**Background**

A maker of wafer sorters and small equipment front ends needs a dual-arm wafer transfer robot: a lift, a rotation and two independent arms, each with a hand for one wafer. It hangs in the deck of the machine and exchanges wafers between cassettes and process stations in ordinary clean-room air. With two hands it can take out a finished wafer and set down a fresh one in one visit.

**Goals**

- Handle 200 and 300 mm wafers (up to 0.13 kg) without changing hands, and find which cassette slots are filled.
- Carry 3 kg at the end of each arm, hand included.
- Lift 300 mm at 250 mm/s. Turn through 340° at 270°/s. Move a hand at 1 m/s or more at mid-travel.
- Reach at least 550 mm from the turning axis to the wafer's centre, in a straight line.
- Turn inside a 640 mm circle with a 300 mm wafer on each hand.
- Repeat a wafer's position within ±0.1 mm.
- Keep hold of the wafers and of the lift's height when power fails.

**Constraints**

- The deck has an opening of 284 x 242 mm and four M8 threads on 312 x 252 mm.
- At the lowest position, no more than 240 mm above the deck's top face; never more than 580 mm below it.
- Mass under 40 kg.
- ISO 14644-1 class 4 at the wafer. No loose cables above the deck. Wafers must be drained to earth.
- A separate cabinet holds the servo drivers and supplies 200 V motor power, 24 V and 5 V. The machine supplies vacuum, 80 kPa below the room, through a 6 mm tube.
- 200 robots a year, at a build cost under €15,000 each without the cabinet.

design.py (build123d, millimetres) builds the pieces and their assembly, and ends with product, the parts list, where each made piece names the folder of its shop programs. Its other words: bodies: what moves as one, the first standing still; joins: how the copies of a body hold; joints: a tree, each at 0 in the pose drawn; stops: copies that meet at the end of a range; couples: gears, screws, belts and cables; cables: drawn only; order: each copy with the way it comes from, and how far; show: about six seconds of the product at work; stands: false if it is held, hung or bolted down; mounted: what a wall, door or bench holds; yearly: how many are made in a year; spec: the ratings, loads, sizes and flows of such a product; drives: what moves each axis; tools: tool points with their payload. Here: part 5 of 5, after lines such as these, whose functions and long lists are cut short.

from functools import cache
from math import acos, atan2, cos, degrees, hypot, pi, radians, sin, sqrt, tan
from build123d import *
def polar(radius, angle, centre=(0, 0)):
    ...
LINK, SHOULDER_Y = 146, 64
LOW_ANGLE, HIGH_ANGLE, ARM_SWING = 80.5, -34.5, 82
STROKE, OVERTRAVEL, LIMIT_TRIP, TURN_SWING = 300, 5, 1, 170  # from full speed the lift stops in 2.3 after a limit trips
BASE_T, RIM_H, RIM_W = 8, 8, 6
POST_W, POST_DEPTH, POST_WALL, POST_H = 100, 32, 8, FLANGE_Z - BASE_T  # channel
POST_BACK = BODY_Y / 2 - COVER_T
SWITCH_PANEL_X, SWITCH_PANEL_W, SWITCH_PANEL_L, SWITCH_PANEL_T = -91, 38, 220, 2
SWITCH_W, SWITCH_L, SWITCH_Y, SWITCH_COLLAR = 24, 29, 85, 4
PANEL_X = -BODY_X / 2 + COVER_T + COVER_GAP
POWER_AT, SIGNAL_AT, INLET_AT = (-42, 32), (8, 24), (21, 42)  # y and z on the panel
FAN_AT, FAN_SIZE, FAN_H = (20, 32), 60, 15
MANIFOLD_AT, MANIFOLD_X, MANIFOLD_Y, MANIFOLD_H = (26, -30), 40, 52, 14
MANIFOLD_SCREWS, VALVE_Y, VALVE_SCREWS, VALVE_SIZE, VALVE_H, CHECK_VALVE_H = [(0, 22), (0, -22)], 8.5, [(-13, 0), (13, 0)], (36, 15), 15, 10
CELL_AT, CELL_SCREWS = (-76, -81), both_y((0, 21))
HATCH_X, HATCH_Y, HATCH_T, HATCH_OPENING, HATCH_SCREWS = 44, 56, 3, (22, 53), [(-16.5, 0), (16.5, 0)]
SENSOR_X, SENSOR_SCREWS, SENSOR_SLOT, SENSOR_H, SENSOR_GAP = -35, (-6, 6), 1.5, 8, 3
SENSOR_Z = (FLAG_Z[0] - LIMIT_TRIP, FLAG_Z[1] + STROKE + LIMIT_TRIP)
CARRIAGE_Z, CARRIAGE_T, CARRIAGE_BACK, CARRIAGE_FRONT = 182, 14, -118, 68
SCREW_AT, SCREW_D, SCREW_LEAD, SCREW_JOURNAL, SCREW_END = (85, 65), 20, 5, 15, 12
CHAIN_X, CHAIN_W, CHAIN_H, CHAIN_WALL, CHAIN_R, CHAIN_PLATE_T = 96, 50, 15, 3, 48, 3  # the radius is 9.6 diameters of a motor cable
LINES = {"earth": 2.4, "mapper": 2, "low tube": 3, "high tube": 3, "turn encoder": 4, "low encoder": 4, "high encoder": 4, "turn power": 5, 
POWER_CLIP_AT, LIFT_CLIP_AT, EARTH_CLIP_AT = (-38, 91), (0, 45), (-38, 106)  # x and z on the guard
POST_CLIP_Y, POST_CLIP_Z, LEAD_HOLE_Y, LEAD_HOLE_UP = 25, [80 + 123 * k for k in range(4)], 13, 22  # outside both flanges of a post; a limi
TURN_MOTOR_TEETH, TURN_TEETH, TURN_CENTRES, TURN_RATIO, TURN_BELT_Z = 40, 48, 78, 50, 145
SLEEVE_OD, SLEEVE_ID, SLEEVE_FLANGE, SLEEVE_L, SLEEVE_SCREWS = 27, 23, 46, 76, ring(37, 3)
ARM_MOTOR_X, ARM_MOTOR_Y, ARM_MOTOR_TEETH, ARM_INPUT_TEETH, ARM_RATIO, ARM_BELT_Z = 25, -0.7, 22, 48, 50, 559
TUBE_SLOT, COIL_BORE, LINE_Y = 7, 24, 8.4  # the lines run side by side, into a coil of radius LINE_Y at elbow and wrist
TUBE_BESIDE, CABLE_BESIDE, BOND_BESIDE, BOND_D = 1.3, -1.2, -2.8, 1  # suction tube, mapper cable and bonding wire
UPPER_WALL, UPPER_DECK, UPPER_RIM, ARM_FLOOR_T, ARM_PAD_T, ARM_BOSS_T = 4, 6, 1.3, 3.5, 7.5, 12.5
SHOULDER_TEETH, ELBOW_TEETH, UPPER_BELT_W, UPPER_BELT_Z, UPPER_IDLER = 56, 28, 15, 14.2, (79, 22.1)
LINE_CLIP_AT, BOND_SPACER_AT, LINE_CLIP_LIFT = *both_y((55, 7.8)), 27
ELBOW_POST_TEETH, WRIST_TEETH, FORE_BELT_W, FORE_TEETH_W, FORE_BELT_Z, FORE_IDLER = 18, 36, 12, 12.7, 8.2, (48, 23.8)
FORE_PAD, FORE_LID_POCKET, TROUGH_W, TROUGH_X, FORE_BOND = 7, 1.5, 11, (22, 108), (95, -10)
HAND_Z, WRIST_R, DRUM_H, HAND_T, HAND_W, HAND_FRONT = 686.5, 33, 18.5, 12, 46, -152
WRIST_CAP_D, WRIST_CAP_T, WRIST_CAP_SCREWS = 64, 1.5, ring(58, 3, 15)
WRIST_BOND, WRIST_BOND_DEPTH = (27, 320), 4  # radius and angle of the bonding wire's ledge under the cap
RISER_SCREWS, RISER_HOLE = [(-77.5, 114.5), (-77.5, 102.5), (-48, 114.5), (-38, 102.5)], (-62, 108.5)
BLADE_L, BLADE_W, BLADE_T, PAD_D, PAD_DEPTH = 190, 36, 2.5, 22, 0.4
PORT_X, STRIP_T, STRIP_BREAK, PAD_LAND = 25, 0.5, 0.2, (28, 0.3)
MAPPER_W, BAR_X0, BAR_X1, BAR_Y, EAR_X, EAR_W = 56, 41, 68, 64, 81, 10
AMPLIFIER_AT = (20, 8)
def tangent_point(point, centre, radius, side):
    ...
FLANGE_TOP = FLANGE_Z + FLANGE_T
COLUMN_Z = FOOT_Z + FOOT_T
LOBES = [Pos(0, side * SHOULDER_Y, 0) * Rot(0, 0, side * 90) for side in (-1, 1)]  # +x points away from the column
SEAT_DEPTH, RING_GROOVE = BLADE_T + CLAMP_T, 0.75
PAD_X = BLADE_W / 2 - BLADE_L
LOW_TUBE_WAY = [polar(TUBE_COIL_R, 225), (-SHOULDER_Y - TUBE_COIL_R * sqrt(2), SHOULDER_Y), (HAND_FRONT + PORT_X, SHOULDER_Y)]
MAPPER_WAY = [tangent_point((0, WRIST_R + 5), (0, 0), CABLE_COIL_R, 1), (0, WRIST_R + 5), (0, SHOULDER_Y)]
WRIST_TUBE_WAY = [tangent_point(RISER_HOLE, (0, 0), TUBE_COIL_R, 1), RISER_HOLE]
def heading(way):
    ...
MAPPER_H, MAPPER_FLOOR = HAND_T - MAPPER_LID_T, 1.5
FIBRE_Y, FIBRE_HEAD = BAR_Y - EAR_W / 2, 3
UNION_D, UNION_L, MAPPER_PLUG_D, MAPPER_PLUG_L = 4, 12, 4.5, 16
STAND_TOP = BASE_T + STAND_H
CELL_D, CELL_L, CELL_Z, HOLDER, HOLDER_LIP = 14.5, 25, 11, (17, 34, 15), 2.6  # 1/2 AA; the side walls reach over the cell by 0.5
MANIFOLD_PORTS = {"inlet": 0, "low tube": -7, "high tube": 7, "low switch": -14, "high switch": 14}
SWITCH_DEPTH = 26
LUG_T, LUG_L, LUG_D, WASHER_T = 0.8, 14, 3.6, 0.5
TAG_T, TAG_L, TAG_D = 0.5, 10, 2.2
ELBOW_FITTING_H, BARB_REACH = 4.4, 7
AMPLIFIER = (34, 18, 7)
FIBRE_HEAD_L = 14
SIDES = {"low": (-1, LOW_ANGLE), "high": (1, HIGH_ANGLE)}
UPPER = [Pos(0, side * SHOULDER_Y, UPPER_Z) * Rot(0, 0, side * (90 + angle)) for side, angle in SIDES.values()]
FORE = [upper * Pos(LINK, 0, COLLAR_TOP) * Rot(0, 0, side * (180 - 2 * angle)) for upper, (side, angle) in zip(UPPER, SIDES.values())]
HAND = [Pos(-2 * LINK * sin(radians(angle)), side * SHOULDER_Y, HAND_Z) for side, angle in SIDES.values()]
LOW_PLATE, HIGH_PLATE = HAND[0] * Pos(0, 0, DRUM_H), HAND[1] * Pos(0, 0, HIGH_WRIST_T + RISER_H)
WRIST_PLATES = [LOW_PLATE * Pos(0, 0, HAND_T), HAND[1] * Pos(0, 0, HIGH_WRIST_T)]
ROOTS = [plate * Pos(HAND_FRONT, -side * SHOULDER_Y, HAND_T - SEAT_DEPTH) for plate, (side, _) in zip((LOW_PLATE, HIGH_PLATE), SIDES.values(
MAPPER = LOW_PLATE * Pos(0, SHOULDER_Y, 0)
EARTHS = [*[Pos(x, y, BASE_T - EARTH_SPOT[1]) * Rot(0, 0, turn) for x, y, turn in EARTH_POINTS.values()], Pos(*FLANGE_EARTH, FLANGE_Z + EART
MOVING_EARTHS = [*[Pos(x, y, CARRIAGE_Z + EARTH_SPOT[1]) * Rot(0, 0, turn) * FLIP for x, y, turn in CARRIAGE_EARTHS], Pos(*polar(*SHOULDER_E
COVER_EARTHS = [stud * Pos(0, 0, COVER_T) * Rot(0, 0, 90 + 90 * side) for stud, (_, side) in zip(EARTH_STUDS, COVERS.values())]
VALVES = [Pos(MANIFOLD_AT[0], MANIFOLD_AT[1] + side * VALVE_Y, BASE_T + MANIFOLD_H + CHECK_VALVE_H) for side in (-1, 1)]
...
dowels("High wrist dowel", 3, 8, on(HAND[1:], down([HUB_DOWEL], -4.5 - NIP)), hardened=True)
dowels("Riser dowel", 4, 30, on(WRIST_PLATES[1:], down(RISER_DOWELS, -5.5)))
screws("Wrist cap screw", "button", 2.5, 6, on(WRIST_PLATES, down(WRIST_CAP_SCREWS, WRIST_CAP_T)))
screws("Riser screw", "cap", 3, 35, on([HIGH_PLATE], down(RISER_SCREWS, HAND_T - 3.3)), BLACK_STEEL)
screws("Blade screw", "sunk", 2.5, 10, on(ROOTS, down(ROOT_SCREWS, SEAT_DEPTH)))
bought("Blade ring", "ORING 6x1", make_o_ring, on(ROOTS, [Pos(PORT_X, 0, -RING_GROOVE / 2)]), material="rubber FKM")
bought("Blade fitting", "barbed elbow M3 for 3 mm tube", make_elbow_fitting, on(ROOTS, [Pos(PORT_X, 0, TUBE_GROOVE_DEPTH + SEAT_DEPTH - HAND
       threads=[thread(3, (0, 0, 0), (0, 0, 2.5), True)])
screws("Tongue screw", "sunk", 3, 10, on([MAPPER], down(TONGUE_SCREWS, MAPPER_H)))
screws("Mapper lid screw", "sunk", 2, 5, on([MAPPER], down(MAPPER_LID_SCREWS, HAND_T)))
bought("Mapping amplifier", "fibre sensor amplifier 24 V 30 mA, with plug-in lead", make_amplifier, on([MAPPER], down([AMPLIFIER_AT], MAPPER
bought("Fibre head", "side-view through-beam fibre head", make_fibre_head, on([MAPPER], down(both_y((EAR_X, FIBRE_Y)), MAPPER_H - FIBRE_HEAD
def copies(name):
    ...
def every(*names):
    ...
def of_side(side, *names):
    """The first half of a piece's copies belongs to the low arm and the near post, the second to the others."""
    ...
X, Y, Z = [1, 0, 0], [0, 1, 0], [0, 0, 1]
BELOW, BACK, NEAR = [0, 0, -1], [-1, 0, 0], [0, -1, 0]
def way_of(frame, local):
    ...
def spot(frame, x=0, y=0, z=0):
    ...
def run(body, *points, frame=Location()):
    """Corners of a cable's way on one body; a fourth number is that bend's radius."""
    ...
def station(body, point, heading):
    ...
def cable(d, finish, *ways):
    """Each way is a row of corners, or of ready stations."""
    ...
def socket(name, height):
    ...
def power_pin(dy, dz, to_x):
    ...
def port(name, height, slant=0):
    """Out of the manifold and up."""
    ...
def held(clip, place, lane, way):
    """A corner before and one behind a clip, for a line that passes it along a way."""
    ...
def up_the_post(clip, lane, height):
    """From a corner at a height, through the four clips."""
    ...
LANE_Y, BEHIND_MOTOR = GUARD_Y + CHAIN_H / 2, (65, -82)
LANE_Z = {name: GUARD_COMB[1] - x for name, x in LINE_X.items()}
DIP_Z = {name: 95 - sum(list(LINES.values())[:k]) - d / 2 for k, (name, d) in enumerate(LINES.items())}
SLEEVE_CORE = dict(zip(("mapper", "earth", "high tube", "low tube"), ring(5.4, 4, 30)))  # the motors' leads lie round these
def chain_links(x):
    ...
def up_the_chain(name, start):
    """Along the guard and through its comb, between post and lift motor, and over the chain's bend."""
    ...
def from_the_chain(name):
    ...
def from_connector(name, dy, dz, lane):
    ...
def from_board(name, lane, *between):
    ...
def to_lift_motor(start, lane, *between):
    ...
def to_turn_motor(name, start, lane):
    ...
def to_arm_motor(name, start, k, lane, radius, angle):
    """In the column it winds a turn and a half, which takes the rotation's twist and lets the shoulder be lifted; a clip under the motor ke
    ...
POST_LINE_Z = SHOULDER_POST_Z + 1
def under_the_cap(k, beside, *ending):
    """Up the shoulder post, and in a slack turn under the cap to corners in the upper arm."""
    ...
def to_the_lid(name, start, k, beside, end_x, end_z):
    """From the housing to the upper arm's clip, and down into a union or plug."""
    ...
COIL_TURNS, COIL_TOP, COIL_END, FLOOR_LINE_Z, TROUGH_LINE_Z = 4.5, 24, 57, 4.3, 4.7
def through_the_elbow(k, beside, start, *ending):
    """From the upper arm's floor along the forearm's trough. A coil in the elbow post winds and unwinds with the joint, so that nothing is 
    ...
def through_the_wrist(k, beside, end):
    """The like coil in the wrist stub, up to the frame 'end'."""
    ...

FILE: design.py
def suction(k, *to_blade):
    """Three lengths, joined by unions under the arm's lid and the wrist's cap."""
    arm, line, (x, y, z) = list(SIDES)[k], WRIST_LINES[k], UNION_AT
    name = f"{arm} tube"
    return [cable(3, SUCTION, *to_the_lid(name, port(name, LANE_Z[name]) + [(8, LANE_Y, LANE_Z[name])], k, TUBE_BESIDE, x, z + UNION_L)),
            cable(3, SUCTION, *through_the_elbow(k, TUBE_BESIDE, [UNION_AT, (x, y, FLOOR_LINE_Z)]), through_the_wrist(k, TUBE_BESIDE, line), [station(f"{arm} wrist", spot(UNIONS[2 * k + 1]), way_of(line, X))]),
            cable(3, SUCTION, run(f"{arm} wrist", (WRIST_UNION_X + UNION_L, 0, 0), frame=line) + [corner for way in to_blade for corner in way])]


def mapper_leads():
    """Two lengths, joined by the plug under the arm's lid."""
    (x, y, z), groove_z = MAPPER_PLUG_AT, 3.1
    return [cable(2, SIGNAL, *to_the_lid("mapper", from_board("mapper", 3), 0, CABLE_BESIDE, x, z + MAPPER_PLUG_L)),
            cable(2, SIGNAL, *through_the_elbow(0, CABLE_BESIDE, [MAPPER_PLUG_AT, (x, y, FLOOR_LINE_Z)]), through_the_wrist(0, CABLE_BESIDE, LOW_PLATE * Pos(*MAPPER_WAY[0], groove_z)),
                  run("low wrist", *[(*point, groove_z) for point in MAPPER_WAY[:2]], frame=LOW_PLATE) + run("low wrist", (0, -9, groove_z), (8, AMPLIFIER_AT[1] - AMPLIFIER[1] / 2, groove_z), frame=MAPPER))]


def bonding(k):
    """Three lengths of 0.14 mm2 bridge the bearings of shoulder, elbow and wrist, and drain the blade; the last two share the forearm's tag."""
    arm, b, (post, _, _, wrist), middle = list(SIDES)[k], BOND_BESIDE, BONDS[k], TAG_D / 2
    (x, y), top, foot = BOND_SPACER_AT, ARM_PAD_T + TAG_T + LINE_CLIP_LIFT + middle, ARM_PAD_T + middle
    at_the_tag = lambda side: [(TROUGH_X[1] + 4 + side, LINE_Y + b, TROUGH_LINE_Z), *[(reach, FORE_BOND[1] - side, FORE_PAD + middle) for reach in (TROUGH_X[1] + 4 + side, FORE_BOND[0] + TAG_L)]]
    corner = (0, TAG_L + 5)
    off_the_coil = tangent_point(corner, (0, WRIST_BOND[0]), LINE_Y + b, 1)
    return [cable(BOND_D, EARTH, run("turn", (0, TAG_L, middle), (0, TAG_L + 6, middle), frame=post) + run("turn", (-32, b, POST_LINE_Z), frame=LOBES[k]) + under_the_cap(k, b, (x - TAG_L - 5, y, top), (x - TAG_L, y, top))),
            cable(BOND_D, EARTH, *through_the_elbow(k, b, [(x + TAG_L, y, foot), (x + TAG_L + 4, y, foot), (80, b, FLOOR_LINE_Z)], *at_the_tag(-0.5))),
            cable(BOND_D, EARTH, run(f"{arm} elbow", *at_the_tag(0.5)[::-1], (LINK, LINE_Y + b, TROUGH_LINE_Z), frame=FORE[k]), through_the_wrist(k, b, wrist * Pos(*off_the_coil, middle)),
                  run(f"{arm} wrist", *[(*point, middle) for point in (off_the_coil, corner, (0, TAG_L))], frame=wrist))]


def barrel(place, body="frame"):
    """Out of an earth terminal."""
    return run(body, (0, LUG_L, WASHER_T + LUG_D / 2), (0, LUG_L + 9, WASHER_T + LUG_D / 2), frame=place)


def earth_lead(start, end, *between):
    """From one ring terminal's barrel to another's, or to a point."""
    return cable(LINES["earth"], EARTH, barrel(start) + run("frame", *between) + (barrel(end)[::-1] if end else []))


def moving_earth():
    """From the bottom plate through the chain to the carriage, and from there up the column to the shoulder's floor."""
    base, (arrives, leaves), shoulder = barrel(EARTHS[4]), [barrel(place, "carriage") for place in MOVING_EARTHS[:2]], barrel(MOVING_EARTHS[2], "turn")
    level, (x, y) = lambda way, z: run(way[1][0], (way[1][1].X, way[1][1].Y, z)), SLEEVE_CORE["earth"]
    along_the_guard, bend = up_the_chain("earth", held("Earth clip", GUARD_EARTH_CLIP, 0, X) + [(10, LANE_Y, LANE_Z["earth"])])
    under_the_sleeve = COLUMN_Z - SLEEVE_L - 20
    return [cable(LINES["earth"], EARTH, base + level(base, LANE_Z["earth"]) + along_the_guard, bend, from_the_chain("earth") + level(arrives, DIP_Z["earth"]) + arrives[::-1]),
            cable(LINES["earth"], EARTH, leaves + level(leaves, under_the_sleeve) + run("carriage", (-12, 14, under_the_sleeve), (x, y, under_the_sleeve), (x, y, under_the_sleeve + 10))
                  + run("turn", (x, y, COLUMN_Z + 20), (x, y, POST_LINE_Z - 130), (6, 32, POST_LINE_Z - 80), (6, 32, POST_LINE_Z - 45)) + level(shoulder, POST_LINE_Z - 15) + shoulder[::-1])]


SWITCH_Z = FLANGE_TOP - SWITCH_PANEL_T - SWITCH_DEPTH
SENSOR_Y, CELL_LEAD_Y = POST_WALL + SENSOR_H / 2 - POST_BACK, CELL_AT[1] + HOLDER[1] / 2
POWER, SIGNAL, SUCTION, EARTH = "orange rubber", "black rubber", "blue plastic", "green-yellow plastic"


def to_switch(side, lane, height):
    """Up the outside of the post that is next to it; the tube has the first lane, the lead the second."""
    x = SWITCH_PANEL_X + 6 - 12 * lane
    return up_the_post("Near clip" if side < 0 else "Far clip", lane, height) + [(x, side * SWITCH_Y, SWITCH_Z - 16), (x, side * SWITCH_Y, SWITCH_Z)]


def valve_lead(k, x, z, finish, side):
    """One of the two leads of a valve's coil; they run side by side."""
    end, y, _ = spot(VALVES[k], -VALVE_SIZE[0] / 2, 5 * side)
    return cable(1, finish, run("frame", *socket(f"{list(SIDES)[k]} valve", z), (x + side, -10, z), frame=Pos(0, side, 0)) + run("frame", (x + side, y, z), (end, y, z)))


def to_sensor(k):
    """In through the bush in the near post's flange."""
    return [(-POST_W / 2 - 8, SENSOR_Y, SENSOR_Z[k] + dz) for dz in (0, LEAD_HOLE_UP)] + [(SENSOR_X, SENSOR_Y, SENSOR_Z[k] + dz) for dz in (LEAD_HOLE_UP, 12)]


CABLES = [
    to_lift_motor(power_pin(-3.2, -3.2, -84), 1, -50, 16),
    to_lift_motor(socket("lift encoder", LIFT_CLIP_AT[1] + 7), 0, -16, 37),
    to_turn_motor("turn power", from_connector("turn power", -3.2, 3.2, 0), 1),
    to_turn_motor("turn encoder", from_board("turn encoder", 2), 0),
    to_arm_motor("low power", from_connector("low power", 3.2, 3.2, 1), 0, 1, 7.5, 37),
    to_arm_motor("low encoder", from_board("low encoder", 0, 24), 0, 0, 7.5, 82),
    to_arm_motor("high power", from_connector("high power", 3.2, -3.2, 2), 1, 1, 7.5, 37),
    to_arm_motor("high encoder", from_board("high encoder", 1), 1, 0, 7.5, 82),
    *suction(0, run("low wrist", (*LOW_TUBE_WAY[1], BARB_Z, 12), (BARB_X, SHOULDER_Y, BARB_Z), frame=LOW_PLATE)),
    *suction(1, run("high wrist", (*polar(3, heading(WRIST_TUBE_WAY), RISER_HOLE), HIGH_TUBE_Z), frame=HAND[1]),
             run("high wrist", (RISER_HOLE[0], RISER_HOLE[1] + 3, BARB_Z), (RISER_HOLE[0], -SHOULDER_Y, BARB_Z, 12), (BARB_X, -SHOULDER_Y, BARB_Z), frame=HIGH_PLATE)),
    *mapper_leads(),
    *moving_earth(),
    *bonding(0),
    *bonding(1),
    *[chain_links(CHAIN_X + k * (CHAIN_W - CHAIN_H) / 2) for k in (-1, 0, 1)],
    # The mapper's two optical fibres
    *[cable(1, "black plastic", run("low wrist", (AMPLIFIER_AT[0] + AMPLIFIER[0] / 2, AMPLIFIER_AT[1] + side * 4, 6), (BAR_X1 - 11, AMPLIFIER_AT[1] + side * 4, MAPPER_H - FIBRE_HEAD / 2, 6),
                           (BAR_X1 - 11, side * FIBRE_Y, MAPPER_H - FIBRE_HEAD / 2, 6), (EAR_X - FIBRE_HEAD_L, side * FIBRE_Y, MAPPER_H - FIBRE_HEAD / 2), frame=MAPPER)) for side in (1, -1)],
    earth_lead(EARTHS[0], None, (-96, -69, 24), *power_pin(-7.8, 0, -96)[::-1]),
    earth_lead(EARTHS[1], COVER_EARTHS[1], (-100, 103, 30), (-100, 103, 45)),
    earth_lead(EARTHS[2], COVER_EARTHS[0], (100, 103, 30), (100, 103, 45)),
    earth_lead(EARTHS[3], EARTHS[5], *up_the_post("Earth clip", 0, 60)),
    # The cell's leads are long enough to let the hatch down
    *[cable(1, finish, run("frame", *socket("cell", 24), *[(CELL_AT[0] + 6, CELL_LEAD_Y - 34, z) for z in (24, 32)], (CELL_AT[0], CELL_LEAD_Y + 5, 32), (CELL_AT[0], CELL_LEAD_Y + 5, HATCH_T + CELL_Z), (CELL_AT[0], CELL_LEAD_Y, HATCH_T + CELL_Z),
                           frame=Pos(x, 0, 0))) for finish, x in (("red plastic", 1), (SIGNAL, -1))],
    cable(1.2, "grey plastic", run("frame", (PANEL_X + 10, *SIGNAL_AT), (-102, *SIGNAL_AT), (-102, SIGNAL_AT[0], 34), *socket("harness", 34)[::-1])),
    *[cable(1.4, finish, run("frame", *socket("fan", 34), (FAN_AT[0] - 27, FAN_AT[1] + 14, 34), (FAN_AT[0] - 27, FAN_AT[1] + 14, BASE_T + FAN_H), frame=Pos(0, y, 0))) for finish, y in (("red plastic", 1), (SIGNAL, -1))],
    *[valve_lead(k, x, z, finish, side) for k, (x, z) in enumerate(((-2, 45), (-0.5, 42.5))) for finish, side in (("red plastic", 1), (SIGNAL, -1))],
    cable(2, SIGNAL, run("frame", *socket("lower limit", 35), (-47, -40, 35), *to_sensor(0))),
    cable(2, SIGNAL, run("frame", *socket("upper limit", 24.5), (-50, -32, 24.5), *up_the_post("Near clip", 2, 24.5), *to_sensor(1))),
    cable(3, SIGNAL, run("frame", *socket("low switch", 27.5), (-52.5, -58, 27.5), *to_switch(-1, 1, 27.5))),
    cable(3, SUCTION, run("frame", *port("low switch", 31, 14), (-52.5, MANIFOLD_AT[1] + MANIFOLD_PORTS["low switch"], 31), *to_switch(-1, 0, 31))),
    cable(3, SIGNAL, run("frame", *socket("high switch", 31), (-54.5, 40, 31), *held("Far clip", FAR_CLIP, 0, Y), *to_switch(1, 1, 30))),
    cable(3, SUCTION, run("frame", *port("high switch", 31, 14), *[(-51.5, y, 31) for y in (MANIFOLD_AT[1] + MANIFOLD_PORTS["high switch"], 40)], *held("Far clip", FAR_CLIP, 1, Y), *to_switch(1, 0, 36))),
    cable(4, SUCTION, run("frame", *port("inlet", 27, 14), (-60, -15, 27), (-74, 26, 27), (-94, 26, 27), (-108.5, *INLET_AT), (PANEL_X + 11, *INLET_AT))),
]


# ---------------------------------------------------------------- bodies, joints and order

def hinge(name, on_body, frame, axis=Z, **more):
    return {"name": name, "type": "hinge", "on": on_body, "moves": name, "at": spot(frame), "axis": axis, **more}


def put(names, way=Z, travel=60, **more):
    return {"put": names, "from": way, "travel": travel, **more}


def group(name, *steps):
    return {"group": name, "steps": list(steps)}


def first(names):
    return {"put": names}


def threaded(names):
    return {"put": names, "in_place": "threaded"}


def pulley_steps(name, side, way, place):
    """A drive pulley goes on its shaft, and its two set screws into the hub."""
    pick = (lambda *n: every(*n)) if side is None else (lambda *n: of_side(side, *n))
    return [put(pick(name), way, 40), *[put([screw], way_of(place, local), 8) for screw, local in zip(pick(name + " set screw"), (X, Y))]]


def earth_set(*numbers):
    return [f"Earth {kind}-{n}" for kind in ("washer", "terminal", "screw") for n in numbers]


BODIES = {
    "frame": [],
    "carriage": every("Cheek", "Carriage plate", "Saddle", "Guide block", "Block screw", "Cheek screw", "Cheek dowel", "Saddle screw", "Saddle washer", "Top bumper", "Ball nut", "Ball nut screw",
                      "Turn gear housing", "Turn gear screw", "Turn motor", "Turn motor screw", "Turn belt", "Limit flag", "Flag screw", "Chain hanger", "Hanger screw",
                      "Stop lever", "Lever pin", "Stop pad", "Stop cover", "Stop cover screw", "Turn clip spacer", "Turn clip", "Turn clip screw")
    + of_side(1, "Chain end", "Chain screw") + every("Cable comb")[2:4] + every("Comb screw")[2:4] + earth_set(7, 8),
    "lift screw": every("Ball screw", "Support rings", "Screw lock nut", "Top bearing inner ring", "Screw pulley", "Screw pulley set screw", "Screw key") + of_side(1, "End washer", "End screw"),
    "lift rotor": every("Lift motor shaft", "Lift motor pulley", "Lift motor pulley set screw", "Lift motor key") + of_side(0, "End washer", "End screw"),
    "turn": every("Column foot", "Column", "Cable sleeve", "Turn gear output", "Foot screw", "Foot dowel", "Turn stop pin", "Column foot screw", "Column dowel", "Sleeve screw", "Shoulder", "Shoulder floor",
                  "Motor bridge", "Shoulder post", "Shoulder pulley", "Column head screw", "Shoulder screw", "Bridge screw", "Bridge washer", "Access plug", "Lead clip spacer", "Lead clip", "Lead clip screw", "Arm buffer",
                  "Shoulder post screw", "Shoulder post dowel", "Shoulder pulley screw", "Taper bush", "Shoulder dowel", "Pulley bearing inner ring", "Tube bush", "Arm gear housing", "Arm gear screw", "Arm motor", "Arm motor screw",
                  "Arm belt") + earth_set(9),
    "turn input": every("Turn gear wave generator", "Turn pulley", "Turn pulley set screw"),
    "turn rotor": every("Turn motor shaft", "Turn motor pulley", "Turn motor pulley set screw", "Turn motor key"),
}
# The lift's range runs from bumper to bumper; the column's and the arms' pins meet their buffers one to two degrees beyond their ranges
JOINTS = [
    {"name": "lift", "type": "slide", "on": "frame", "moves": "carriage", "at": [0, 0, CARRIAGE_Z], "axis": Z, "range": [-OVERTRAVEL, STROKE + OVERTRAVEL]},
    hinge("lift screw", "frame", Pos(*SCREW_AT, STAND_TOP)),
    hinge("lift rotor", "frame", LIFT_MOTOR),
    hinge("turn", "carriage", TURN_GEAR, range=[-TURN_SWING, TURN_SWING]),
    hinge("turn input", "carriage", TURN_PULLEY),
    hinge("turn rotor", "carriage", TURN_MOTOR),
]
COUPLES = [
    {"follows": "lift screw", "drive": "lift", "ratio": -360 / SCREW_LEAD, "between": ["Ball screw-1", "Ball nut-1"], "unit": True},
    {"follows": "lift rotor", "drive": "lift screw", "between": ["Lift motor pulley-1", "Screw pulley-1"], "belt": "Lift belt-1"},
    {"follows": "turn input", "drive": "turn", "ratio": TURN_RATIO + 1, "between": ["Turn gear wave generator-1", "Turn gear output-1"], "unit": True},
    {"follows": "turn rotor", "drive": "turn input", "between": ["Turn motor pulley-1", "Turn pulley-1"], "belt": "Turn belt-1"},
]
# Ratings at the joint. The lift is 1.27 N m on a 5 mm lead at 90 %. The sealed gears drag 0.8 and 0.35 N m at their inputs at full speed, and the belts pass 97 %:
#   the rotation has (1.27 x 48/40 x 0.97 - 0.8) x 51 = 34 N m, with 2750 rpm at the motor; an arm has (0.32 x 48/22 x 0.97 - 0.35) x 51 = 16.7 N m, and its motor peaks at 4360 rpm. The drivers limit both to their gears' ratings
DRIVES = [
    {"joint": "lift", "by": ["Lift motor-1", "Lift motor shaft-1"], "rated": 1400, "peak": 4200, "speed": 250, "brake": True},
    {"joint": "turn", "by": ["Turn motor-1", "Turn motor shaft-1"], "rated": 22, "peak": 68, "speed": 270},
]


def joined(how, *pairs):
    """Each copy of a piece with the copy of the other that it sits in."""
    return [[copy, seat, how] for name, seats in pairs for copy, seat in zip(every(name), sorted(every(seats) * (len(every(name)) // len(every(seats)))))]


JOINS = [["Cell-1", "Cell holder-1", "snap"], ["Low wrist dowel-1", "Wrist pulley-1", "press"], ["High wrist dowel-1", "Wrist pulley-2", "press"], ["Cheek dowel-1", "Cheek-2", "press"],
         ["Earth stud-1", "Front cover-1", "press"], ["Earth stud-2", "Rear cover-1", "press"], *[[bush, "Post-1", "press"] for bush in every("Lead bush")], *joined("clamp", ("Taper bush", "Shoulder post")),
         *joined("glue", ("Mapping amplifier", "Mapper body"), ("Fibre head", "Mapper body"), ("Low tube cover", "Low hand"), ("High tube cover", "High hand"), ("Wrist tube cover", "High wrist"), ("Arm buffer", "Shoulder"),
                 ("Stop pad", "Carriage plate")),
         *joined("press", ("Top bearing inner ring", "Ball screw"), ("Post foot dowel", "Post"), ("Post head dowel", "Post"), ("Tube bush", "Shoulder post"), ("Stand dowel", "Lift stand"), ("Foot dowel", "Column foot"),
                 ("Turn stop pin", "Column foot"), ("Lever pin", "Carriage plate"), ("Column dowel", "Column"), ("Access plug", "Shoulder floor"), ("Shoulder post dowel", "Shoulder post"), ("Shoulder dowel", "Shoulder"),
                 ("Arm output dowel", "Arm floor"), ("Arm stop pin", "Arm floor"), ("Elbow post dowel", "Elbow post"), ("Elbow bush", "Elbow post"), ("Collar dowel", "Elbow shaft"), ("Riser dowel", "High wrist"))]
HAND_PIECES = [every("Wrist drum", "Low hand", "Low tube cover", "Low wrist screw", "Low wrist dowel", "Mapper body", "Mapper lid", "Tongue screw", "Mapper lid screw", "Mapping amplifier", "Fibre head"),
               every("High wrist", "Riser", "High hand", "Wrist tube cover", "High tube cover", "High wrist screw", "High wrist dowel", "Riser dowel", "Riser screw")]
ARM_CLIPS = [every(name, name + " screw") for name in ("Line clip", "Tube clip")]
ECCENTRICS = {"Upper idler": every("Eccentric")[:4], "Fore idler": every("Eccentric")[4:]}

for k, (arm, (side, angle)) in enumerate(SIDES.items()):
    n, axis = k + 1, [0, 0, side]
    shoulder, elbow, wrist = f"{arm} shoulder", f"{arm} elbow", f"{arm} wrist"
    retainers, unions, tags = of_side(k, "Bearing retainer"), of_side(k, "Tube union"), of_side(k, "Bond tag")
    bonds = [list(pair) for pair in zip(tags, of_side(k, "Bond screw"))]
    BODIES["turn"] += bonds[0]
    BODIES |= {
        shoulder: of_side(k, "Upper arm", "Arm floor", "Shoulder cap", "Arm lid", "Arm gear output", "Pulley bearing outer ring", "Elbow post", "Elbow bush", "Elbow bearing inner ring", "Elbow sleeve", "Elbow nut", "Arm floor screw",
                          "Arm output screw", "Arm output dowel", "Arm stop pin", "Elbow post screw", "Elbow post dowel", "Cap screw", "Arm lid screw", "Upper idler sleeve", "Upper idler screw", "Upper belt",
                          "Line clip spacer", "Bond spacer") + ARM_CLIPS[k] + bonds[1] + tags[4:] + ECCENTRICS["Upper idler"][2 * k:2 * n] + unions[:1] + every("Mapper plug")[k:],
        elbow: of_side(k, "Forearm", "Forearm lid", "Elbow shaft", "Elbow bearing outer ring", "Elbow spacer", "Wrist stub", "Wrist bearing inner ring", "Wrist nut", "Collar screw", "Collar dowel", "Stub screw",
                       "Forearm lid screw", "Fore idler sleeve", "Fore idler screw", "Fore belt") + ECCENTRICS["Fore idler"][2 * k:2 * n] + retainers[:1] + bonds[2],
        wrist: of_side(k, "Wrist pulley", "Wrist bearing outer ring", "Wrist cap", "Wrist cap screw", "Blade", "Blade clamp", "Blade screw", "Blade ring", "Blade fitting") + HAND_PIECES[k] + retainers[1:] + unions[1:] + bonds[3],
        f"{arm} input": of_side(k, "Arm gear wave generator", "Arm pulley", "Arm pulley set screw"),
        f"{arm} rotor": of_side(k, "Arm motor shaft", "Arm motor pulley", "Arm motor pulley set screw"),
    }
    swing = [-ARM_SWING - angle, ARM_SWING - angle]
    JOINTS += [hinge(shoulder, "turn", UPPER[k], axis, range=swing), hinge(elbow, shoulder, FORE[k], axis), hinge(wrist, elbow, HAND[k], axis),
               hinge(f"{arm} input", "turn", ARM_PULLEYS[k], axis), hinge(f"{arm} rotor", "turn", ARM_MOTORS[k], axis)]
    for name, link, places in (("Upper idler", shoulder, UPPER_IDLERS), ("Fore idler", elbow, FORE_IDLERS)):
        for j in (2 * k, 2 * k + 1):
            BODIES[f"{name.lower()} {j + 1}"] = [f"{name}-{j + 1}"]
            JOINTS.append(hinge(f"{name.lower()} {j + 1}", link, places[j], axis))
    # Each belt runs round a pulley that is fixed to the link before, so the next joint turns against the one that drives it
    COUPLES += [
        {"follows": elbow, "drive": shoulder, "ratio": -SHOULDER_TEETH / ELBOW_TEETH, "between": [f"Elbow shaft-{n}", f"Shoulder pulley-{n}"], "belt": f"Upper belt-{n}"},
        {"follows": wrist, "drive": elbow, "ratio": -ELBOW_POST_TEETH / WRIST_TEETH, "between": [f"Wrist pulley-{n}", f"Elbow post-{n}"], "belt": f"Fore belt-{n}"},
        {"follows": f"{arm} input", "drive": shoulder, "ratio": ARM_RATIO + 1, "between": [f"Arm gear wave generator-{n}", f"Arm gear output-{n}"], "unit": True},
        {"follows": f"{arm} rotor", "drive": f"{arm} input", "between": [f"Arm motor pulley-{n}", f"Arm pulley-{n}"], "belt": f"Arm belt-{n}"},
    ]
    # The upper belt pulls 360 N at the rated torque and 760 N at the peak, and bears about 770; the forearm's bears about 480, which is 42 N sideways at the pad
    DRIVES.append({"joint": shoulder, "by": [f"Arm motor-{n}", f"Arm motor shaft-{n}"], "rated": 16, "peak": 34, "speed": 235})


def clip_steps(name, way, which=slice(None)):
    return [put(every(name)[which], way, 15), put(every(name + " screw")[which], way, 15)]

def post_steps(k):
    pick, inward = (lambda *names: of_side(k, *names)), [0, 1 - 2 * k, 0]
    sensors = [put(every("Limit sensor"), inward), put(every("Sensor screw"), inward, 20), put(every("Lead bush"), BACK, 15)] if k == 0 else []
    cheek = [put(every("Limit flag"), BACK), put(every("Flag screw"), BACK, 20)] if k == 0 else [put(every("Cheek dowel"), Z, 15)]
    guide = [put(every("Chain guide"), inward), put(every("Chain guide screw"), inward, 20)] if k == 0 else []
    return [group(f"cheek {k + 1}", first(pick("Cheek")), *cheek),
            group(f"post {k + 1}", first(pick("Post")), put(pick("Post foot dowel"), BELOW, 15), put(pick("Post head dowel"), Z, 15), *sensors, put(pick("Rail"), inward), put(pick("Rail screw"), inward, 30),
                  *[put([block], BELOW, 200) for block in pick("Guide block")[::-1]], put([f"@cheek {k + 1}"], inward), put(pick("Block screw"), inward, 20), *guide), put([f"@post {k + 1}"])]


def comb_steps(pair, way):
    return [*[put([comb], way, 20) for comb in every("Cable comb")[2 * pair:2 * pair + 2]], put(every("Comb screw")[2 * pair:2 * pair + 2], way, 25)]


def earth_steps(numbers, way, nut=None):
    return [put([f"Earth {kind}-{n}" for n in numbers], way, 20) for kind in ("washer", "terminal")] + [put(nut or [f"Earth screw-{n}" for n in numbers], way, 20)]


def idler_steps(k, name):
    return [*[put([f"{name}-{j}", f"{name} sleeve-{j}"]) for j in (2 * k + 1, 2 * k + 2)], put(ECCENTRICS[name][2 * k:2 * k + 2]), put(of_side(k, name + " screw"), Z, 40)]


def bond_steps(k, j):
    """The tag on the upper arm's spacer is pushed in under the edge of the lid's opening."""
    tag, screw = [[of_side(k, name)[j]] for name in ("Bond tag", "Bond screw")]
    return [{"put": tag, "path": [way_of(UPPER[k], [TAG_L, 0, 1]), [0, 0, 30]]} if j == 1 else put(tag, Z, 30), put(screw, Z, 30)]


def arm_steps(k, arm):
    """The upper belt lies slack until the shell is screwed on and the arm is on its gear. The pulley is then pinned and clamped through the cap's opening, and the idlers go in behind the belt and are set through the lid's,
    as they are in service. The forearm's belt goes down round the wrist pulley first, and then over the elbow post."""
    pick = lambda *names: of_side(k, *names)
    rings = lambda name, j: [pick(f"{name} bearing {which} ring")[j] for which in ("inner", "outer")]
    retainers, unions, tags = pick("Bearing retainer"), pick("Tube union"), pick("Bond tag")
    if k == 0:
        hand = [put(every("Wrist drum")), put(["@low blade"]), put(every("Low wrist screw")),
                group("mapper", first(every("Mapper body")), put(every("Mapping amplifier")), put(every("Fibre head"))), put(["@mapper"]), put(every("Tongue screw")), put(every("Mapper lid")), put(every("Mapper lid screw"))]
    else:
        hand = [group("high wrist", first(every("High wrist")), put(every("Wrist tube cover"), BELOW), put(every("Riser dowel"))), put(["@high wrist"]), put(every("High wrist screw")),
                put(every("Riser")), put(["@high blade"]), put(every("Riser screw"))]
    return [
        group(f"{arm} elbow post", first(pick("Elbow post")), put(pick("Elbow post dowel"), BELOW, 15), put(pick("Elbow bush"))),
        group(f"{arm} elbow", first(pick("Elbow shaft")), put(rings("Elbow", 0)), put(pick("Elbow spacer", "Elbow sleeve")), put(rings("Elbow", 1)), put(pick("Collar dowel"))),
        group(f"{arm} fixed pulley", first(pick("Shoulder pulley")), put(rings("Pulley", 0), BELOW)),
        group(f"{arm} upper arm", first(pick("Arm floor")), put(pick("Arm stop pin"), BELOW, 15), put(pick("Arm output dowel"), Z, 15), put([f"@{arm} elbow post"]), put(pick("Elbow post screw"), BELOW, 20), put([f"@{arm} elbow"], Z, 70),
              put(pick("Elbow nut")), put(retainers[:1]), put([f"@{arm} fixed pulley"]), threaded(pick("Upper belt")),
              put(tags[4:]), put(pick("Line clip spacer", "Bond spacer")), put(pick("Upper arm"), Z, 80), put(pick("Arm floor screw"), BELOW)),
        put([f"@{arm} upper arm"]), put(pick("Arm output screw")), put(pick("Taper bush")), put(pick("Shoulder pulley screw")), *idler_steps(k, "Upper idler"),
        *bond_steps(k, 1), *[put([copy]) for copy in ARM_CLIPS[k]], put(unions[:1] + every("Mapper plug")[k:]),
        put(pick("Shoulder cap")), put(pick("Cap screw")), put(pick("Arm lid")), put(pick("Arm lid screw")),
        group(f"{arm} wrist", first(pick("Wrist pulley")), put(every(f"{arm.capitalize()} wrist dowel")), put(rings("Wrist", 0)), put(rings("Wrist", 1))),
        group(f"{arm} forearm", first(pick("Forearm")), put(pick("Wrist stub")), put(pick("Stub screw"), BELOW), put([f"@{arm} wrist"]), put(pick("Wrist nut")), put(retainers[1:])),
        put([f"@{arm} forearm"]), put(pick("Collar screw")), *bond_steps(k, 2), threaded(pick("Fore belt")), *idler_steps(k, "Fore idler"), put(pick("Forearm lid")), put(pick("Forearm lid screw")),
        group(f"{arm} blade", first(every(("Low hand", "High hand")[k])), put(every(f"{arm.capitalize()} tube cover") + pick("Blade fitting"), BELOW),
              put(pick("Blade ring")), put(pick("Blade")), put(pick("Blade clamp")), put(pick("Blade screw"))),
        *hand, put(unions[1:]), *bond_steps(k, 3), put(pick("Wrist cap")), put(pick("Wrist cap screw")),
    ]


ORDER = [
    first(every("Bottom plate")),
    group("lift drive", first(every("Lift stand")), put(every("Stand dowel"), BELOW, 15), put(every("Support housing", "Support rings")), put(every("Support screw")), put(every("Ball screw", "Ball nut"), Z, 80),
          put(every("Screw lock nut"), BELOW), put(every("Screw key"), X, 10), *pulley_steps("Screw pulley", None, BELOW, SCREW_PULLEY), put(every("Lift motor", "Lift motor shaft")), put(every("Lift motor screw"), Z, 140),
          put(every("Lift motor washer"), BELOW), put(every("Lift motor nut"), BELOW), put(every("Lift motor key"), way_of(LIFT_SHAFT, X), 10),
          *pulley_steps("Lift motor pulley", None, BELOW, LIFT_MOTOR_PULLEY), put(every("End washer"), BELOW), put(every("End screw"), BELOW), threaded(every("Lift belt"))),
    put(["@lift drive"]), put(every("Stand screw"), BELOW),
    put(every("Fan", "Manifold", "Board spacer", "Floor clip spacer", "Foot bumper")), put(every("Fan screw", "Manifold screw", "Check valve")), put(every("Valve", "Junction board")), put(every("Valve screw", "Board screw")),
    group("cell", first(every("Cell hatch")), put(every("Cell holder")), put(every("Cell holder screw")), put(every("Cell"))), put(["@cell"], BELOW), put(every("Hatch screw"), BELOW),
    group("panel", first(every("Connector panel")), put(every("Power connector", "Signal connector", "Inlet fitting"), BACK), put(every("Connector screw", "Jack post"), BACK),
          put(every("Inlet nut", "Connector nut"), X)),
    put(["@panel"], BACK), put(every("Panel washer")), put(every("Panel screw")), *earth_steps(range(1, 6), Z),
    put(every("Line guard")), put(every("Guard screw")), *comb_steps(2, Y), *clip_steps("Power clip", Y), *clip_steps("Lift clip", Y), *clip_steps("Earth clip", Y, slice(1)), *clip_steps("Board clip", Z), *clip_steps("Far clip", Z, slice(1)),
    *post_steps(0), *post_steps(1), put(every("Post foot screw"), BELOW), *clip_steps("Near clip", BACK), *clip_steps("Far clip", BACK, slice(1, None)), *clip_steps("Earth clip", X, slice(1, None)),
    group("turn drive", first(every("Saddle")), put(every("Turn motor", "Turn motor shaft"), BELOW), put(every("Turn motor screw"), BELOW, 100), put(every("Turn motor key"), X, 10),
          *pulley_steps("Turn motor pulley", None, Z, TURN_MOTOR_PULLEY)),
    group("carriage", first(every("Carriage plate")), put(every("Chain hanger"), NEAR, 20), put(every("Hanger screw"), NEAR, 20), put(of_side(1, "Chain end"), NEAR, 20), put(of_side(1, "Chain screw"), Y, 15), *comb_steps(1, NEAR),
          put(every("Lever pin")), put(every("Stop lever")), put(every("Stop pad")), put(every("Stop cover")), put(every("Stop cover screw")),
          put(every("Turn gear housing", "Turn gear output", "Turn gear wave generator"), BELOW), put(every("Turn gear screw"), BELOW),
          *pulley_steps("Turn pulley", None, BELOW, TURN_PULLEY), put(["@turn drive"], BELOW), put(every("Saddle washer")), put(every("Saddle screw", "Top bumper")), threaded(every("Turn belt")),
          *earth_steps([7, 8], BELOW), put(every("Turn clip spacer"), BELOW), *clip_steps("Turn clip", BELOW)),
    put(["@carriage"], Z, 480), put(every("Cheek screw"), Z, 340), put(of_side(0, "Chain end"), Y, 20), put(of_side(0, "Chain screw"), NEAR, 20), *comb_steps(0, Y),
    {"put": every("Ball nut screw")[:3], "path": [[0, 0, -30], [0, 70, 0]]}, {"put": every("Ball nut screw")[3:], "path": [[0, 0, -65], [80, 0, 0]]},
    group("column", first(every("Column foot")), put(every("Turn stop pin", "Foot dowel"), BELOW), put(every("Cable sleeve"), Z, 90), put(every("Sleeve screw")),
          group("column tube", first(every("Column")), put(["Column dowel-1"], BELOW), put(["Column dowel-2"])), put(["@column tube"]), put(every("Column foot screw"), BELOW)),
    put(["@column"], Z, 400), put(every("Foot screw"), Z, 360),
    put(every("Top block")), put(every("Top bearing inner ring", "Top bearing outer ring")),
    group("flange", first(every("Flange")), put(every("Foam ring"), BELOW), put(every("Seal ring"), BELOW), put(every("Seal retainer"), BELOW), put(every("Seal screw"), BELOW),
          *earth_steps([6], BELOW), put(every("Vacuum switch")), put(every("Switch panel")), put(every("Switch panel screw"))),
    put(["@flange"]), put(every("Post head screw", "Top block screw")),
    *[group(f"shoulder post {k + 1}", first(of_side(k, "Shoulder post")), put(of_side(k, "Shoulder post dowel"), BELOW), put(of_side(k, "Tube bush")), *bond_steps(k, 0)) for k in (0, 1)],
    group("shoulder floor", first(every("Shoulder floor")), put(["@shoulder post 1"]), put(["@shoulder post 2"]), put(every("Shoulder post screw", "Access plug"), BELOW)),
    put(["@shoulder floor"]), put(every("Column head screw")), *earth_steps([9], Z),
    *[group(f"arm motor {k + 1}", first(of_side(k, "Motor bridge")), put(of_side(k, "Arm motor", "Arm motor shaft"), BELOW), put(of_side(k, "Arm motor screw"), BELOW, 100),
            *pulley_steps("Arm motor pulley", k, Z, ARM_MOTOR_PULLEYS[k]), *[put(of_side(k, name), BELOW) for name in ("Lead clip spacer", "Lead clip", "Lead clip screw")]) for k in (0, 1)],
    *[group(f"arm gear {k + 1}", first(of_side(k, "Arm gear housing", "Arm gear output", "Arm gear wave generator")), *pulley_steps("Arm pulley", k, BELOW, ARM_PULLEYS[k])) for k in (0, 1)],
    # Each motor is hooked into its belt while its bridge is loose
    group("shoulder", first(every("Shoulder")), put(every("Arm buffer")), put(every("Shoulder dowel"), BELOW, 25), put(["@arm gear 1"], BELOW), put(["@arm gear 2"], BELOW), put(every("Arm gear screw"), BELOW), put(["@arm motor 1"], BELOW), put(["@arm motor 2"], BELOW),
          threaded(every("Arm belt")), put(every("Bridge washer"), BELOW), put(every("Bridge screw"), BELOW, 100)),
    put(["@shoulder"], Z, 180), put(every("Shoulder screw")),
    *arm_steps(0, "low"), *arm_steps(1, "high"),
    *[step for n, (name, way) in enumerate((("Front cover", X), ("Rear cover", BACK)), 1)
      for step in (group(name.lower(), first(every(name)), put([f"Earth stud-{n}"], Y, 15), *earth_steps([9 + n], NEAR, [f"Earth nut-{n}"])), put([f"@{name.lower()}"], way, 140))],
    *[put([name for name, place in zip(every(kind), PARTS[kind][1]) if way_of(place, Z) == way], way, 20) for kind, ways in (("Seam screw", (Y, NEAR)), ("Skirt screw", (X, BACK))) for way in ways],
]

SHOW = [
    {"move": {"lift": 12}, "seconds": 0.4},
    {"move": {"low shoulder": HIGH_ANGLE - LOW_ANGLE}, "seconds": 1.1},
    {"move": {"lift": 260, "turn": 90}, "seconds": 1.3},
    {"move": {"high shoulder": LOW_ANGLE - HIGH_ANGLE}, "seconds": 1.1},
    {"move": {"lift": 248}, "seconds": 0.3},
    {"move": {"high shoulder": 0}, "seconds": 1.1},
    {"move": {"lift": 0, "turn": 0}, "seconds": 1.3},
    {"move": {"low shoulder": 0}, "seconds": 1.1},
]

if __name__ == "__main__":
    assembly = Compound(children=[
        *copies("Bottom plate"),  # Bottom plate
        *copies("Flange"),  # Flange
        *copies("Post"),  # Post
        *copies("Front cover"),  # Front cover
        *copies("Rear cover"),  # Rear cover
        *copies("Cell hatch"),  # Cell hatch
        *copies("Connector panel"),  # Connector panel
        *copies("Line guard"),  # Line guard
        *copies("Switch panel"),  # Switch panel
        *copies("Seal ring"),  # Seal ring
        *copies("Foam ring"),  # Foam ring
        *copies("Seal retainer"),  # Seal retainer
        *copies("Junction board"),  # Junction board
        *copies("Post foot screw"),  # Post foot screw
        *copies("Post head screw"),  # Post head screw
        *copies("Post foot dowel"),  # Post foot dowel
        *copies("Post head dowel"),  # Post head dowel
        *copies("Seam screw"),  # Seam screw
        *copies("Skirt screw"),  # Skirt screw
        *copies("Seal screw"),  # Seal screw
        *copies("Switch panel screw"),  # Switch panel screw
        *copies("Vacuum switch"),  # Vacuum switch
        *copies("Power connector"),  # Power connector
        *copies("Signal connector"),  # Signal connector
        *copies("Inlet fitting"),  # Inlet fitting
        *copies("Inlet nut"),  # Inlet nut
        *copies("Connector screw"),  # Connector screw
        *copies("Jack post"),  # Jack post
        *copies("Connector nut"),  # Connector nut
        *copies("Panel screw"),  # Panel screw
        *copies("Panel washer"),  # Panel washer
        *copies("Earth washer"),  # Earth washer
        *copies("Earth terminal"),  # Earth terminal
        *copies("Earth screw"),  # Earth screw
        *copies("Earth stud"),  # Earth stud
        *copies("Earth nut"),  # Earth nut
        *copies("Fan"),  # Fan
        *copies("Fan screw"),  # Fan screw
        *copies("Manifold"),  # Manifold
        *copies("Manifold screw"),  # Manifold screw
        *copies("Check valve"),  # Check valve
        *copies("Valve"),  # Valve
        *copies("Valve screw"),  # Valve screw
        *copies("Board spacer"),  # Board spacer
        *copies("Board screw"),  # Board screw
        *copies("Cell holder"),  # Cell holder
        *copies("Cell holder screw"),  # Cell holder screw
        *copies("Hatch screw"),  # Hatch screw
        *copies("Cell"),  # Cell
        *copies("Guard screw"),  # Guard screw
        *copies("Floor clip spacer"),  # Floor clip spacer
        *copies("Power clip"),  # Power clip
        *copies("Power clip screw"),  # Power clip screw
        *copies("Lift clip"),  # Lift clip
        *copies("Lift clip screw"),  # Lift clip screw
        *copies("Board clip"),  # Board clip
        *copies("Board clip screw"),  # Board clip screw
        *copies("Near clip"),  # Near clip
        *copies("Near clip screw"),  # Near clip screw
        *copies("Far clip"),  # Far clip
        *copies("Far clip screw"),  # Far clip screw
        *copies("Earth clip"),  # Earth clip
        *copies("Earth clip screw"),  # Earth clip screw
        *copies("Lead bush"),  # Lead bush
        *copies("Lift stand"),  # Lift stand
        *copies("Top block"),  # Top block
        *copies("Cheek"),  # Cheek
        *copies("Carriage plate"),  # Carriage plate
        *copies("Saddle"),  # Saddle
        *copies("Limit flag"),  # Limit flag
        *copies("Flag screw"),  # Flag screw
        *copies("Chain guide"),  # Chain guide
        *copies("Chain hanger"),  # Chain hanger
        *copies("Cable comb"),  # Cable comb
        *copies("Chain end"),  # Chain end
        *copies("Chain screw"),  # Chain screw
        *copies("Chain guide screw"),  # Chain guide screw
        *copies("Hanger screw"),  # Hanger screw
        *copies("Comb screw"),  # Comb screw
        *copies("Rail"),  # Rail
        *copies("Guide block"),  # Guide block
        *copies("Rail screw"),  # Rail screw
        *copies("Block screw"),  # Block screw
        *copies("Cheek screw"),  # Cheek screw
        *copies("Cheek dowel"),  # Cheek dowel
        *copies("Saddle screw"),  # Saddle screw
        *copies("Saddle washer"),  # Saddle washer
        *copies("Limit sensor"),  # Limit sensor
        *copies("Sensor screw"),  # Sensor screw
        *copies("Foot bumper"),  # Foot bumper
        *copies("Top bumper"),  # Top bumper
        *copies("Ball screw"),  # Ball screw
        *copies("Ball nut"),  # Ball nut
        *copies("Ball nut screw"),  # Ball nut screw
        *copies("Support housing"),  # Support housing
        *copies("Support rings"),  # Support rings
        *copies("Support screw"),  # Support screw
        *copies("Screw lock nut"),  # Screw lock nut
        *copies("Top bearing inner ring"),  # Top bearing inner ring
        *copies("Top bearing outer ring"),  # Top bearing outer ring
        *copies("Top block screw"),  # Top block screw
        *copies("Stand screw"),  # Stand screw
        *copies("Stand dowel"),  # Stand dowel
        *copies("Lift motor"),  # Lift motor
        *copies("Lift motor shaft"),  # Lift motor shaft
        *copies("Lift motor screw"),  # Lift motor screw
        *copies("Lift motor washer"),  # Lift motor washer
        *copies("Lift motor nut"),  # Lift motor nut
        *copies("Lift motor pulley"),  # Lift motor pulley
        *copies("Lift motor pulley set screw"),  # Lift motor pulley set screw
        *copies("Screw pulley"),  # Screw pulley
        *copies("Screw pulley set screw"),  # Screw pulley set screw
        *copies("Lift motor key"),  # Lift motor key
        *copies("Screw key"),  # Screw key
        *copies("End washer"),  # End washer
        *copies("End screw"),  # End screw
        *copies("Lift belt"),  # Lift belt
        *copies("Column foot"),  # Column foot
        *copies("Column"),  # Column
        *copies("Cable sleeve"),  # Cable sleeve
        *copies("Turn gear housing"),  # Turn gear housing

        *copies("Turn gear output"),  # Turn gear output
        *copies("Turn gear wave generator"),  # Turn gear wave generator
        *copies("Turn gear screw"),  # Turn gear screw
        *copies("Turn motor"),  # Turn motor
        *copies("Turn motor shaft"),  # Turn motor shaft
        *copies("Turn motor screw"),  # Turn motor screw
        *copies("Turn clip spacer"),  # Turn clip spacer
        *copies("Turn clip"),  # Turn clip
        *copies("Turn clip screw"),  # Turn clip screw
        *copies("Turn motor pulley"),  # Turn motor pulley
        *copies("Turn motor pulley set screw"),  # Turn motor pulley set screw
        *copies("Turn pulley"),  # Turn pulley
        *copies("Turn pulley set screw"),  # Turn pulley set screw
        *copies("Turn motor key"),  # Turn motor key
        *copies("Turn belt"),  # Turn belt
        *copies("Foot screw"),  # Foot screw
        *copies("Foot dowel"),  # Foot dowel
        *copies("Turn stop pin"),  # Turn stop pin
        *copies("Stop lever"),  # Stop lever
        *copies("Stop cover"),  # Stop cover
        *copies("Lever pin"),  # Lever pin
        *copies("Stop pad"),  # Stop pad
        *copies("Stop cover screw"),  # Stop cover screw
        *copies("Column foot screw"),  # Column foot screw
        *copies("Column dowel"),  # Column dowel
        *copies("Sleeve screw"),  # Sleeve screw
        *copies("Shoulder"),  # Shoulder
        *copies("Shoulder floor"),  # Shoulder floor
        *copies("Motor bridge"),  # Motor bridge
        *copies("Shoulder post"),  # Shoulder post
        *copies("Shoulder pulley"),  # Shoulder pulley
        *copies("Taper bush"),  # Taper bush
        *copies("Column head screw"),  # Column head screw
        *copies("Shoulder screw"),  # Shoulder screw
        *copies("Shoulder dowel"),  # Shoulder dowel
        *copies("Bridge screw"),  # Bridge screw
        *copies("Bridge washer"),  # Bridge washer
        *copies("Access plug"),  # Access plug
        *copies("Lead clip spacer"),  # Lead clip spacer
        *copies("Lead clip"),  # Lead clip
        *copies("Lead clip screw"),  # Lead clip screw
        *copies("Arm buffer"),  # Arm buffer
        *copies("Shoulder post screw"),  # Shoulder post screw
        *copies("Shoulder post dowel"),  # Shoulder post dowel
        *copies("Shoulder pulley screw"),  # Shoulder pulley screw
        *copies("Pulley bearing inner ring"),  # Pulley bearing inner ring
        *copies("Pulley bearing outer ring"),  # Pulley bearing outer ring
        *copies("Tube bush"),  # Tube bush
        *copies("Arm gear housing"),  # Arm gear housing
        *copies("Arm gear output"),  # Arm gear output
        *copies("Arm gear wave generator"),  # Arm gear wave generator
        *copies("Arm gear screw"),  # Arm gear screw
        *copies("Arm motor"),  # Arm motor
        *copies("Arm motor shaft"),  # Arm motor shaft
        *copies("Arm motor screw"),  # Arm motor screw
        *copies("Arm motor pulley"),  # Arm motor pulley
        *copies("Arm motor pulley set screw"),  # Arm motor pulley set screw
        *copies("Arm pulley"),  # Arm pulley
        *copies("Arm pulley set screw"),  # Arm pulley set screw
        *copies("Arm belt"),  # Arm belt
        *copies("Upper arm"),  # Upper arm
        *copies("Arm floor"),  # Arm floor
        *copies("Shoulder cap"),  # Shoulder cap
        *copies("Arm lid"),  # Arm lid
        *copies("Elbow shaft"),  # Elbow shaft
        *copies("Elbow spacer"),  # Elbow spacer
        *copies("Elbow sleeve"),  # Elbow sleeve
        *copies("Bearing retainer"),  # Bearing retainer
        *copies("Elbow post"),  # Elbow post
        *copies("Eccentric"),  # Eccentric
        *copies("Elbow bearing inner ring"),  # Elbow bearing inner ring
        *copies("Elbow bearing outer ring"),  # Elbow bearing outer ring
        *copies("Elbow nut"),  # Elbow nut
        *copies("Elbow bush"),  # Elbow bush
        *copies("Arm floor screw"),  # Arm floor screw
        *copies("Arm output screw"),  # Arm output screw
        *copies("Arm output dowel"),  # Arm output dowel
        *copies("Arm stop pin"),  # Arm stop pin
        *copies("Elbow post screw"),  # Elbow post screw
        *copies("Elbow post dowel"),  # Elbow post dowel
        *copies("Cap screw"),  # Cap screw
        *copies("Arm lid screw"),  # Arm lid screw
        *copies("Upper idler sleeve"),  # Upper idler sleeve
        *copies("Upper idler"),  # Upper idler
        *copies("Upper idler screw"),  # Upper idler screw
        *copies("Line clip spacer"),  # Line clip spacer
        *copies("Line clip"),  # Line clip
        *copies("Line clip screw"),  # Line clip screw
        *copies("Tube clip"),  # Tube clip
        *copies("Tube clip screw"),  # Tube clip screw
        *copies("Bond spacer"),  # Bond spacer
        *copies("Bond tag"),  # Bond tag
        *copies("Bond screw"),  # Bond screw
        *copies("Tube union"),  # Tube union
        *copies("Mapper plug"),  # Mapper plug
        *copies("Upper belt"),  # Upper belt
        *copies("Forearm"),  # Forearm
        *copies("Forearm lid"),  # Forearm lid
        *copies("Wrist stub"),  # Wrist stub
        *copies("Wrist pulley"),  # Wrist pulley
        *copies("Wrist bearing inner ring"),  # Wrist bearing inner ring
        *copies("Wrist bearing outer ring"),  # Wrist bearing outer ring
        *copies("Wrist nut"),  # Wrist nut
        *copies("Collar screw"),  # Collar screw
        *copies("Collar dowel"),  # Collar dowel
        *copies("Stub screw"),  # Stub screw
        *copies("Forearm lid screw"),  # Forearm lid screw
        *copies("Fore idler sleeve"),  # Fore idler sleeve
        *copies("Fore idler"),  # Fore idler
        *copies("Fore idler screw"),  # Fore idler screw
        *copies("Fore belt"),  # Fore belt
        *copies("Wrist drum"),  # Wrist drum
        *copies("Low hand"),  # Low hand
        *copies("High wrist"),  # High wrist
        *copies("Riser"),  # Riser
        *copies("High hand"),  # High hand
        *copies("Wrist cap"),  # Wrist cap
        *copies("Blade"),  # Blade
        *copies("Low tube cover"),  # Low tube cover
        *copies("High tube cover"),  # High tube cover
        *copies("Wrist tube cover"),  # Wrist tube cover
        *copies("Blade clamp"),  # Blade clamp
        *copies("Mapper body"),  # Mapper body
        *copies("Mapper lid"),  # Mapper lid
        *copies("Low wrist screw"),  # Low wrist screw
        *copies("High wrist screw"),  # High wrist screw
        *copies("Low wrist dowel"),  # Low wrist dowel
        *copies("High wrist dowel"),  # High wrist dowel
        *copies("Riser dowel"),  # Riser dowel
        *copies("Wrist cap screw"),  # Wrist cap screw
        *copies("Riser screw"),  # Riser screw
        *copies("Blade screw"),  # Blade screw
        *copies("Blade ring"),  # Blade ring
        *copies("Blade fitting"),  # Blade fitting
        *copies("Tongue screw"),  # Tongue screw
        *copies("Mapper lid screw"),  # Mapper lid screw
        *copies("Mapping amplifier"),  # Mapping amplifier
        *copies("Fibre head"),  # Fibre head
    ])

product = {
    "name": "Dual-arm wafer transfer robot",
    "yearly": 200,
    "pieces": {name: entry for name, (_, _, entry) in PARTS.items()},
    "bodies": BODIES,
    "joins": JOINS,
    "joints": JOINTS,
    "stops": [{"joint": "lift", "at": -OVERTRAVEL, "between": ["Cheek-1", "Foot bumper-2"]}, {"joint": "lift", "at": STROKE + OVERTRAVEL, "between": ["Top bumper-1", "Flange-1"]}],
    "couples": COUPLES,
    "drives": DRIVES,
    # 3 kg is rated at the wrist joint, hand included; each suction pad carries one 300 mm wafer
    "tools": [*[{"on": f"Blade-{k + 1}", "at": spot(ROOTS[k], PAD_X, 0, BLADE_T + PAD_LAND[1]), "payload_kg": 0.13} for k in (0, 1)],
              *[{"on": f"Wrist cap-{k + 1}", "at": spot(WRIST_PLATES[k], z=WRIST_CAP_T), "payload_kg": 3} for k in (0, 1)]],
    # Supply rails, all from the controller's cabinet:
    #   200 V three-phase from its four servo drivers, 7.5 A at the peak of the lift and 3.7 A at that of the rotation, through the power connector to the lift motor (0.5 mm2) and the turn, low and high motors (0.34 mm2);
    #     each cable has an earth core, and each driver limits its motor's current and heating
    #   24 V 0.4 A from its brake output, in the lift motor's power cable, to the brake, which closes without current
    #   24 V 0.5 A through the signal connector and the junction board's fuse to the fan, two valves, two vacuum switches, two limit sensors and the mapping amplifier
    #   5 V 0.5 A through the signal connector and the junction board to the four absolute encoders, whose battery pins the 3.6 V cell alone feeds, through a resistor and a diode
    #   protective earth from the power connector to its own screw in the bottom plate, and from there by leads to both covers, the flange, the carriage and the shoulder's floor with the column,
    #     and by toothed washers to the connector panel; bonding wires go on through each arm to its hand and blade
    # Encoder data and sensor outputs return to the controller's inputs, and its outputs switch the valves, by the signal connector.
    # The stop button is the cabinet's: the drivers brake all axes at once, and 0.2 s later its two-channel relay cuts them and the brake supply and shorts the motors' windings.
    # The valves are normally open: the blades keep their wafers through a stop, a mains dip or a blown fuse.
    "cables": CABLES,
    "order": ORDER,
    "show": SHOW,
    "stands": False,
    "mounted": ["Flange-1"],
    "spec": {"grams": 30000, "volts": 200, "flows": [{"of": "air", "bar": 0.8, "in": spot(root, PAD_X, 0, BLADE_T - 1), "out": spot(root, PORT_X + BARB_REACH - 1, 0, BARB_Z + SEAT_DEPTH - HAND_T), "bore": 1} for root in ROOTS]},
}
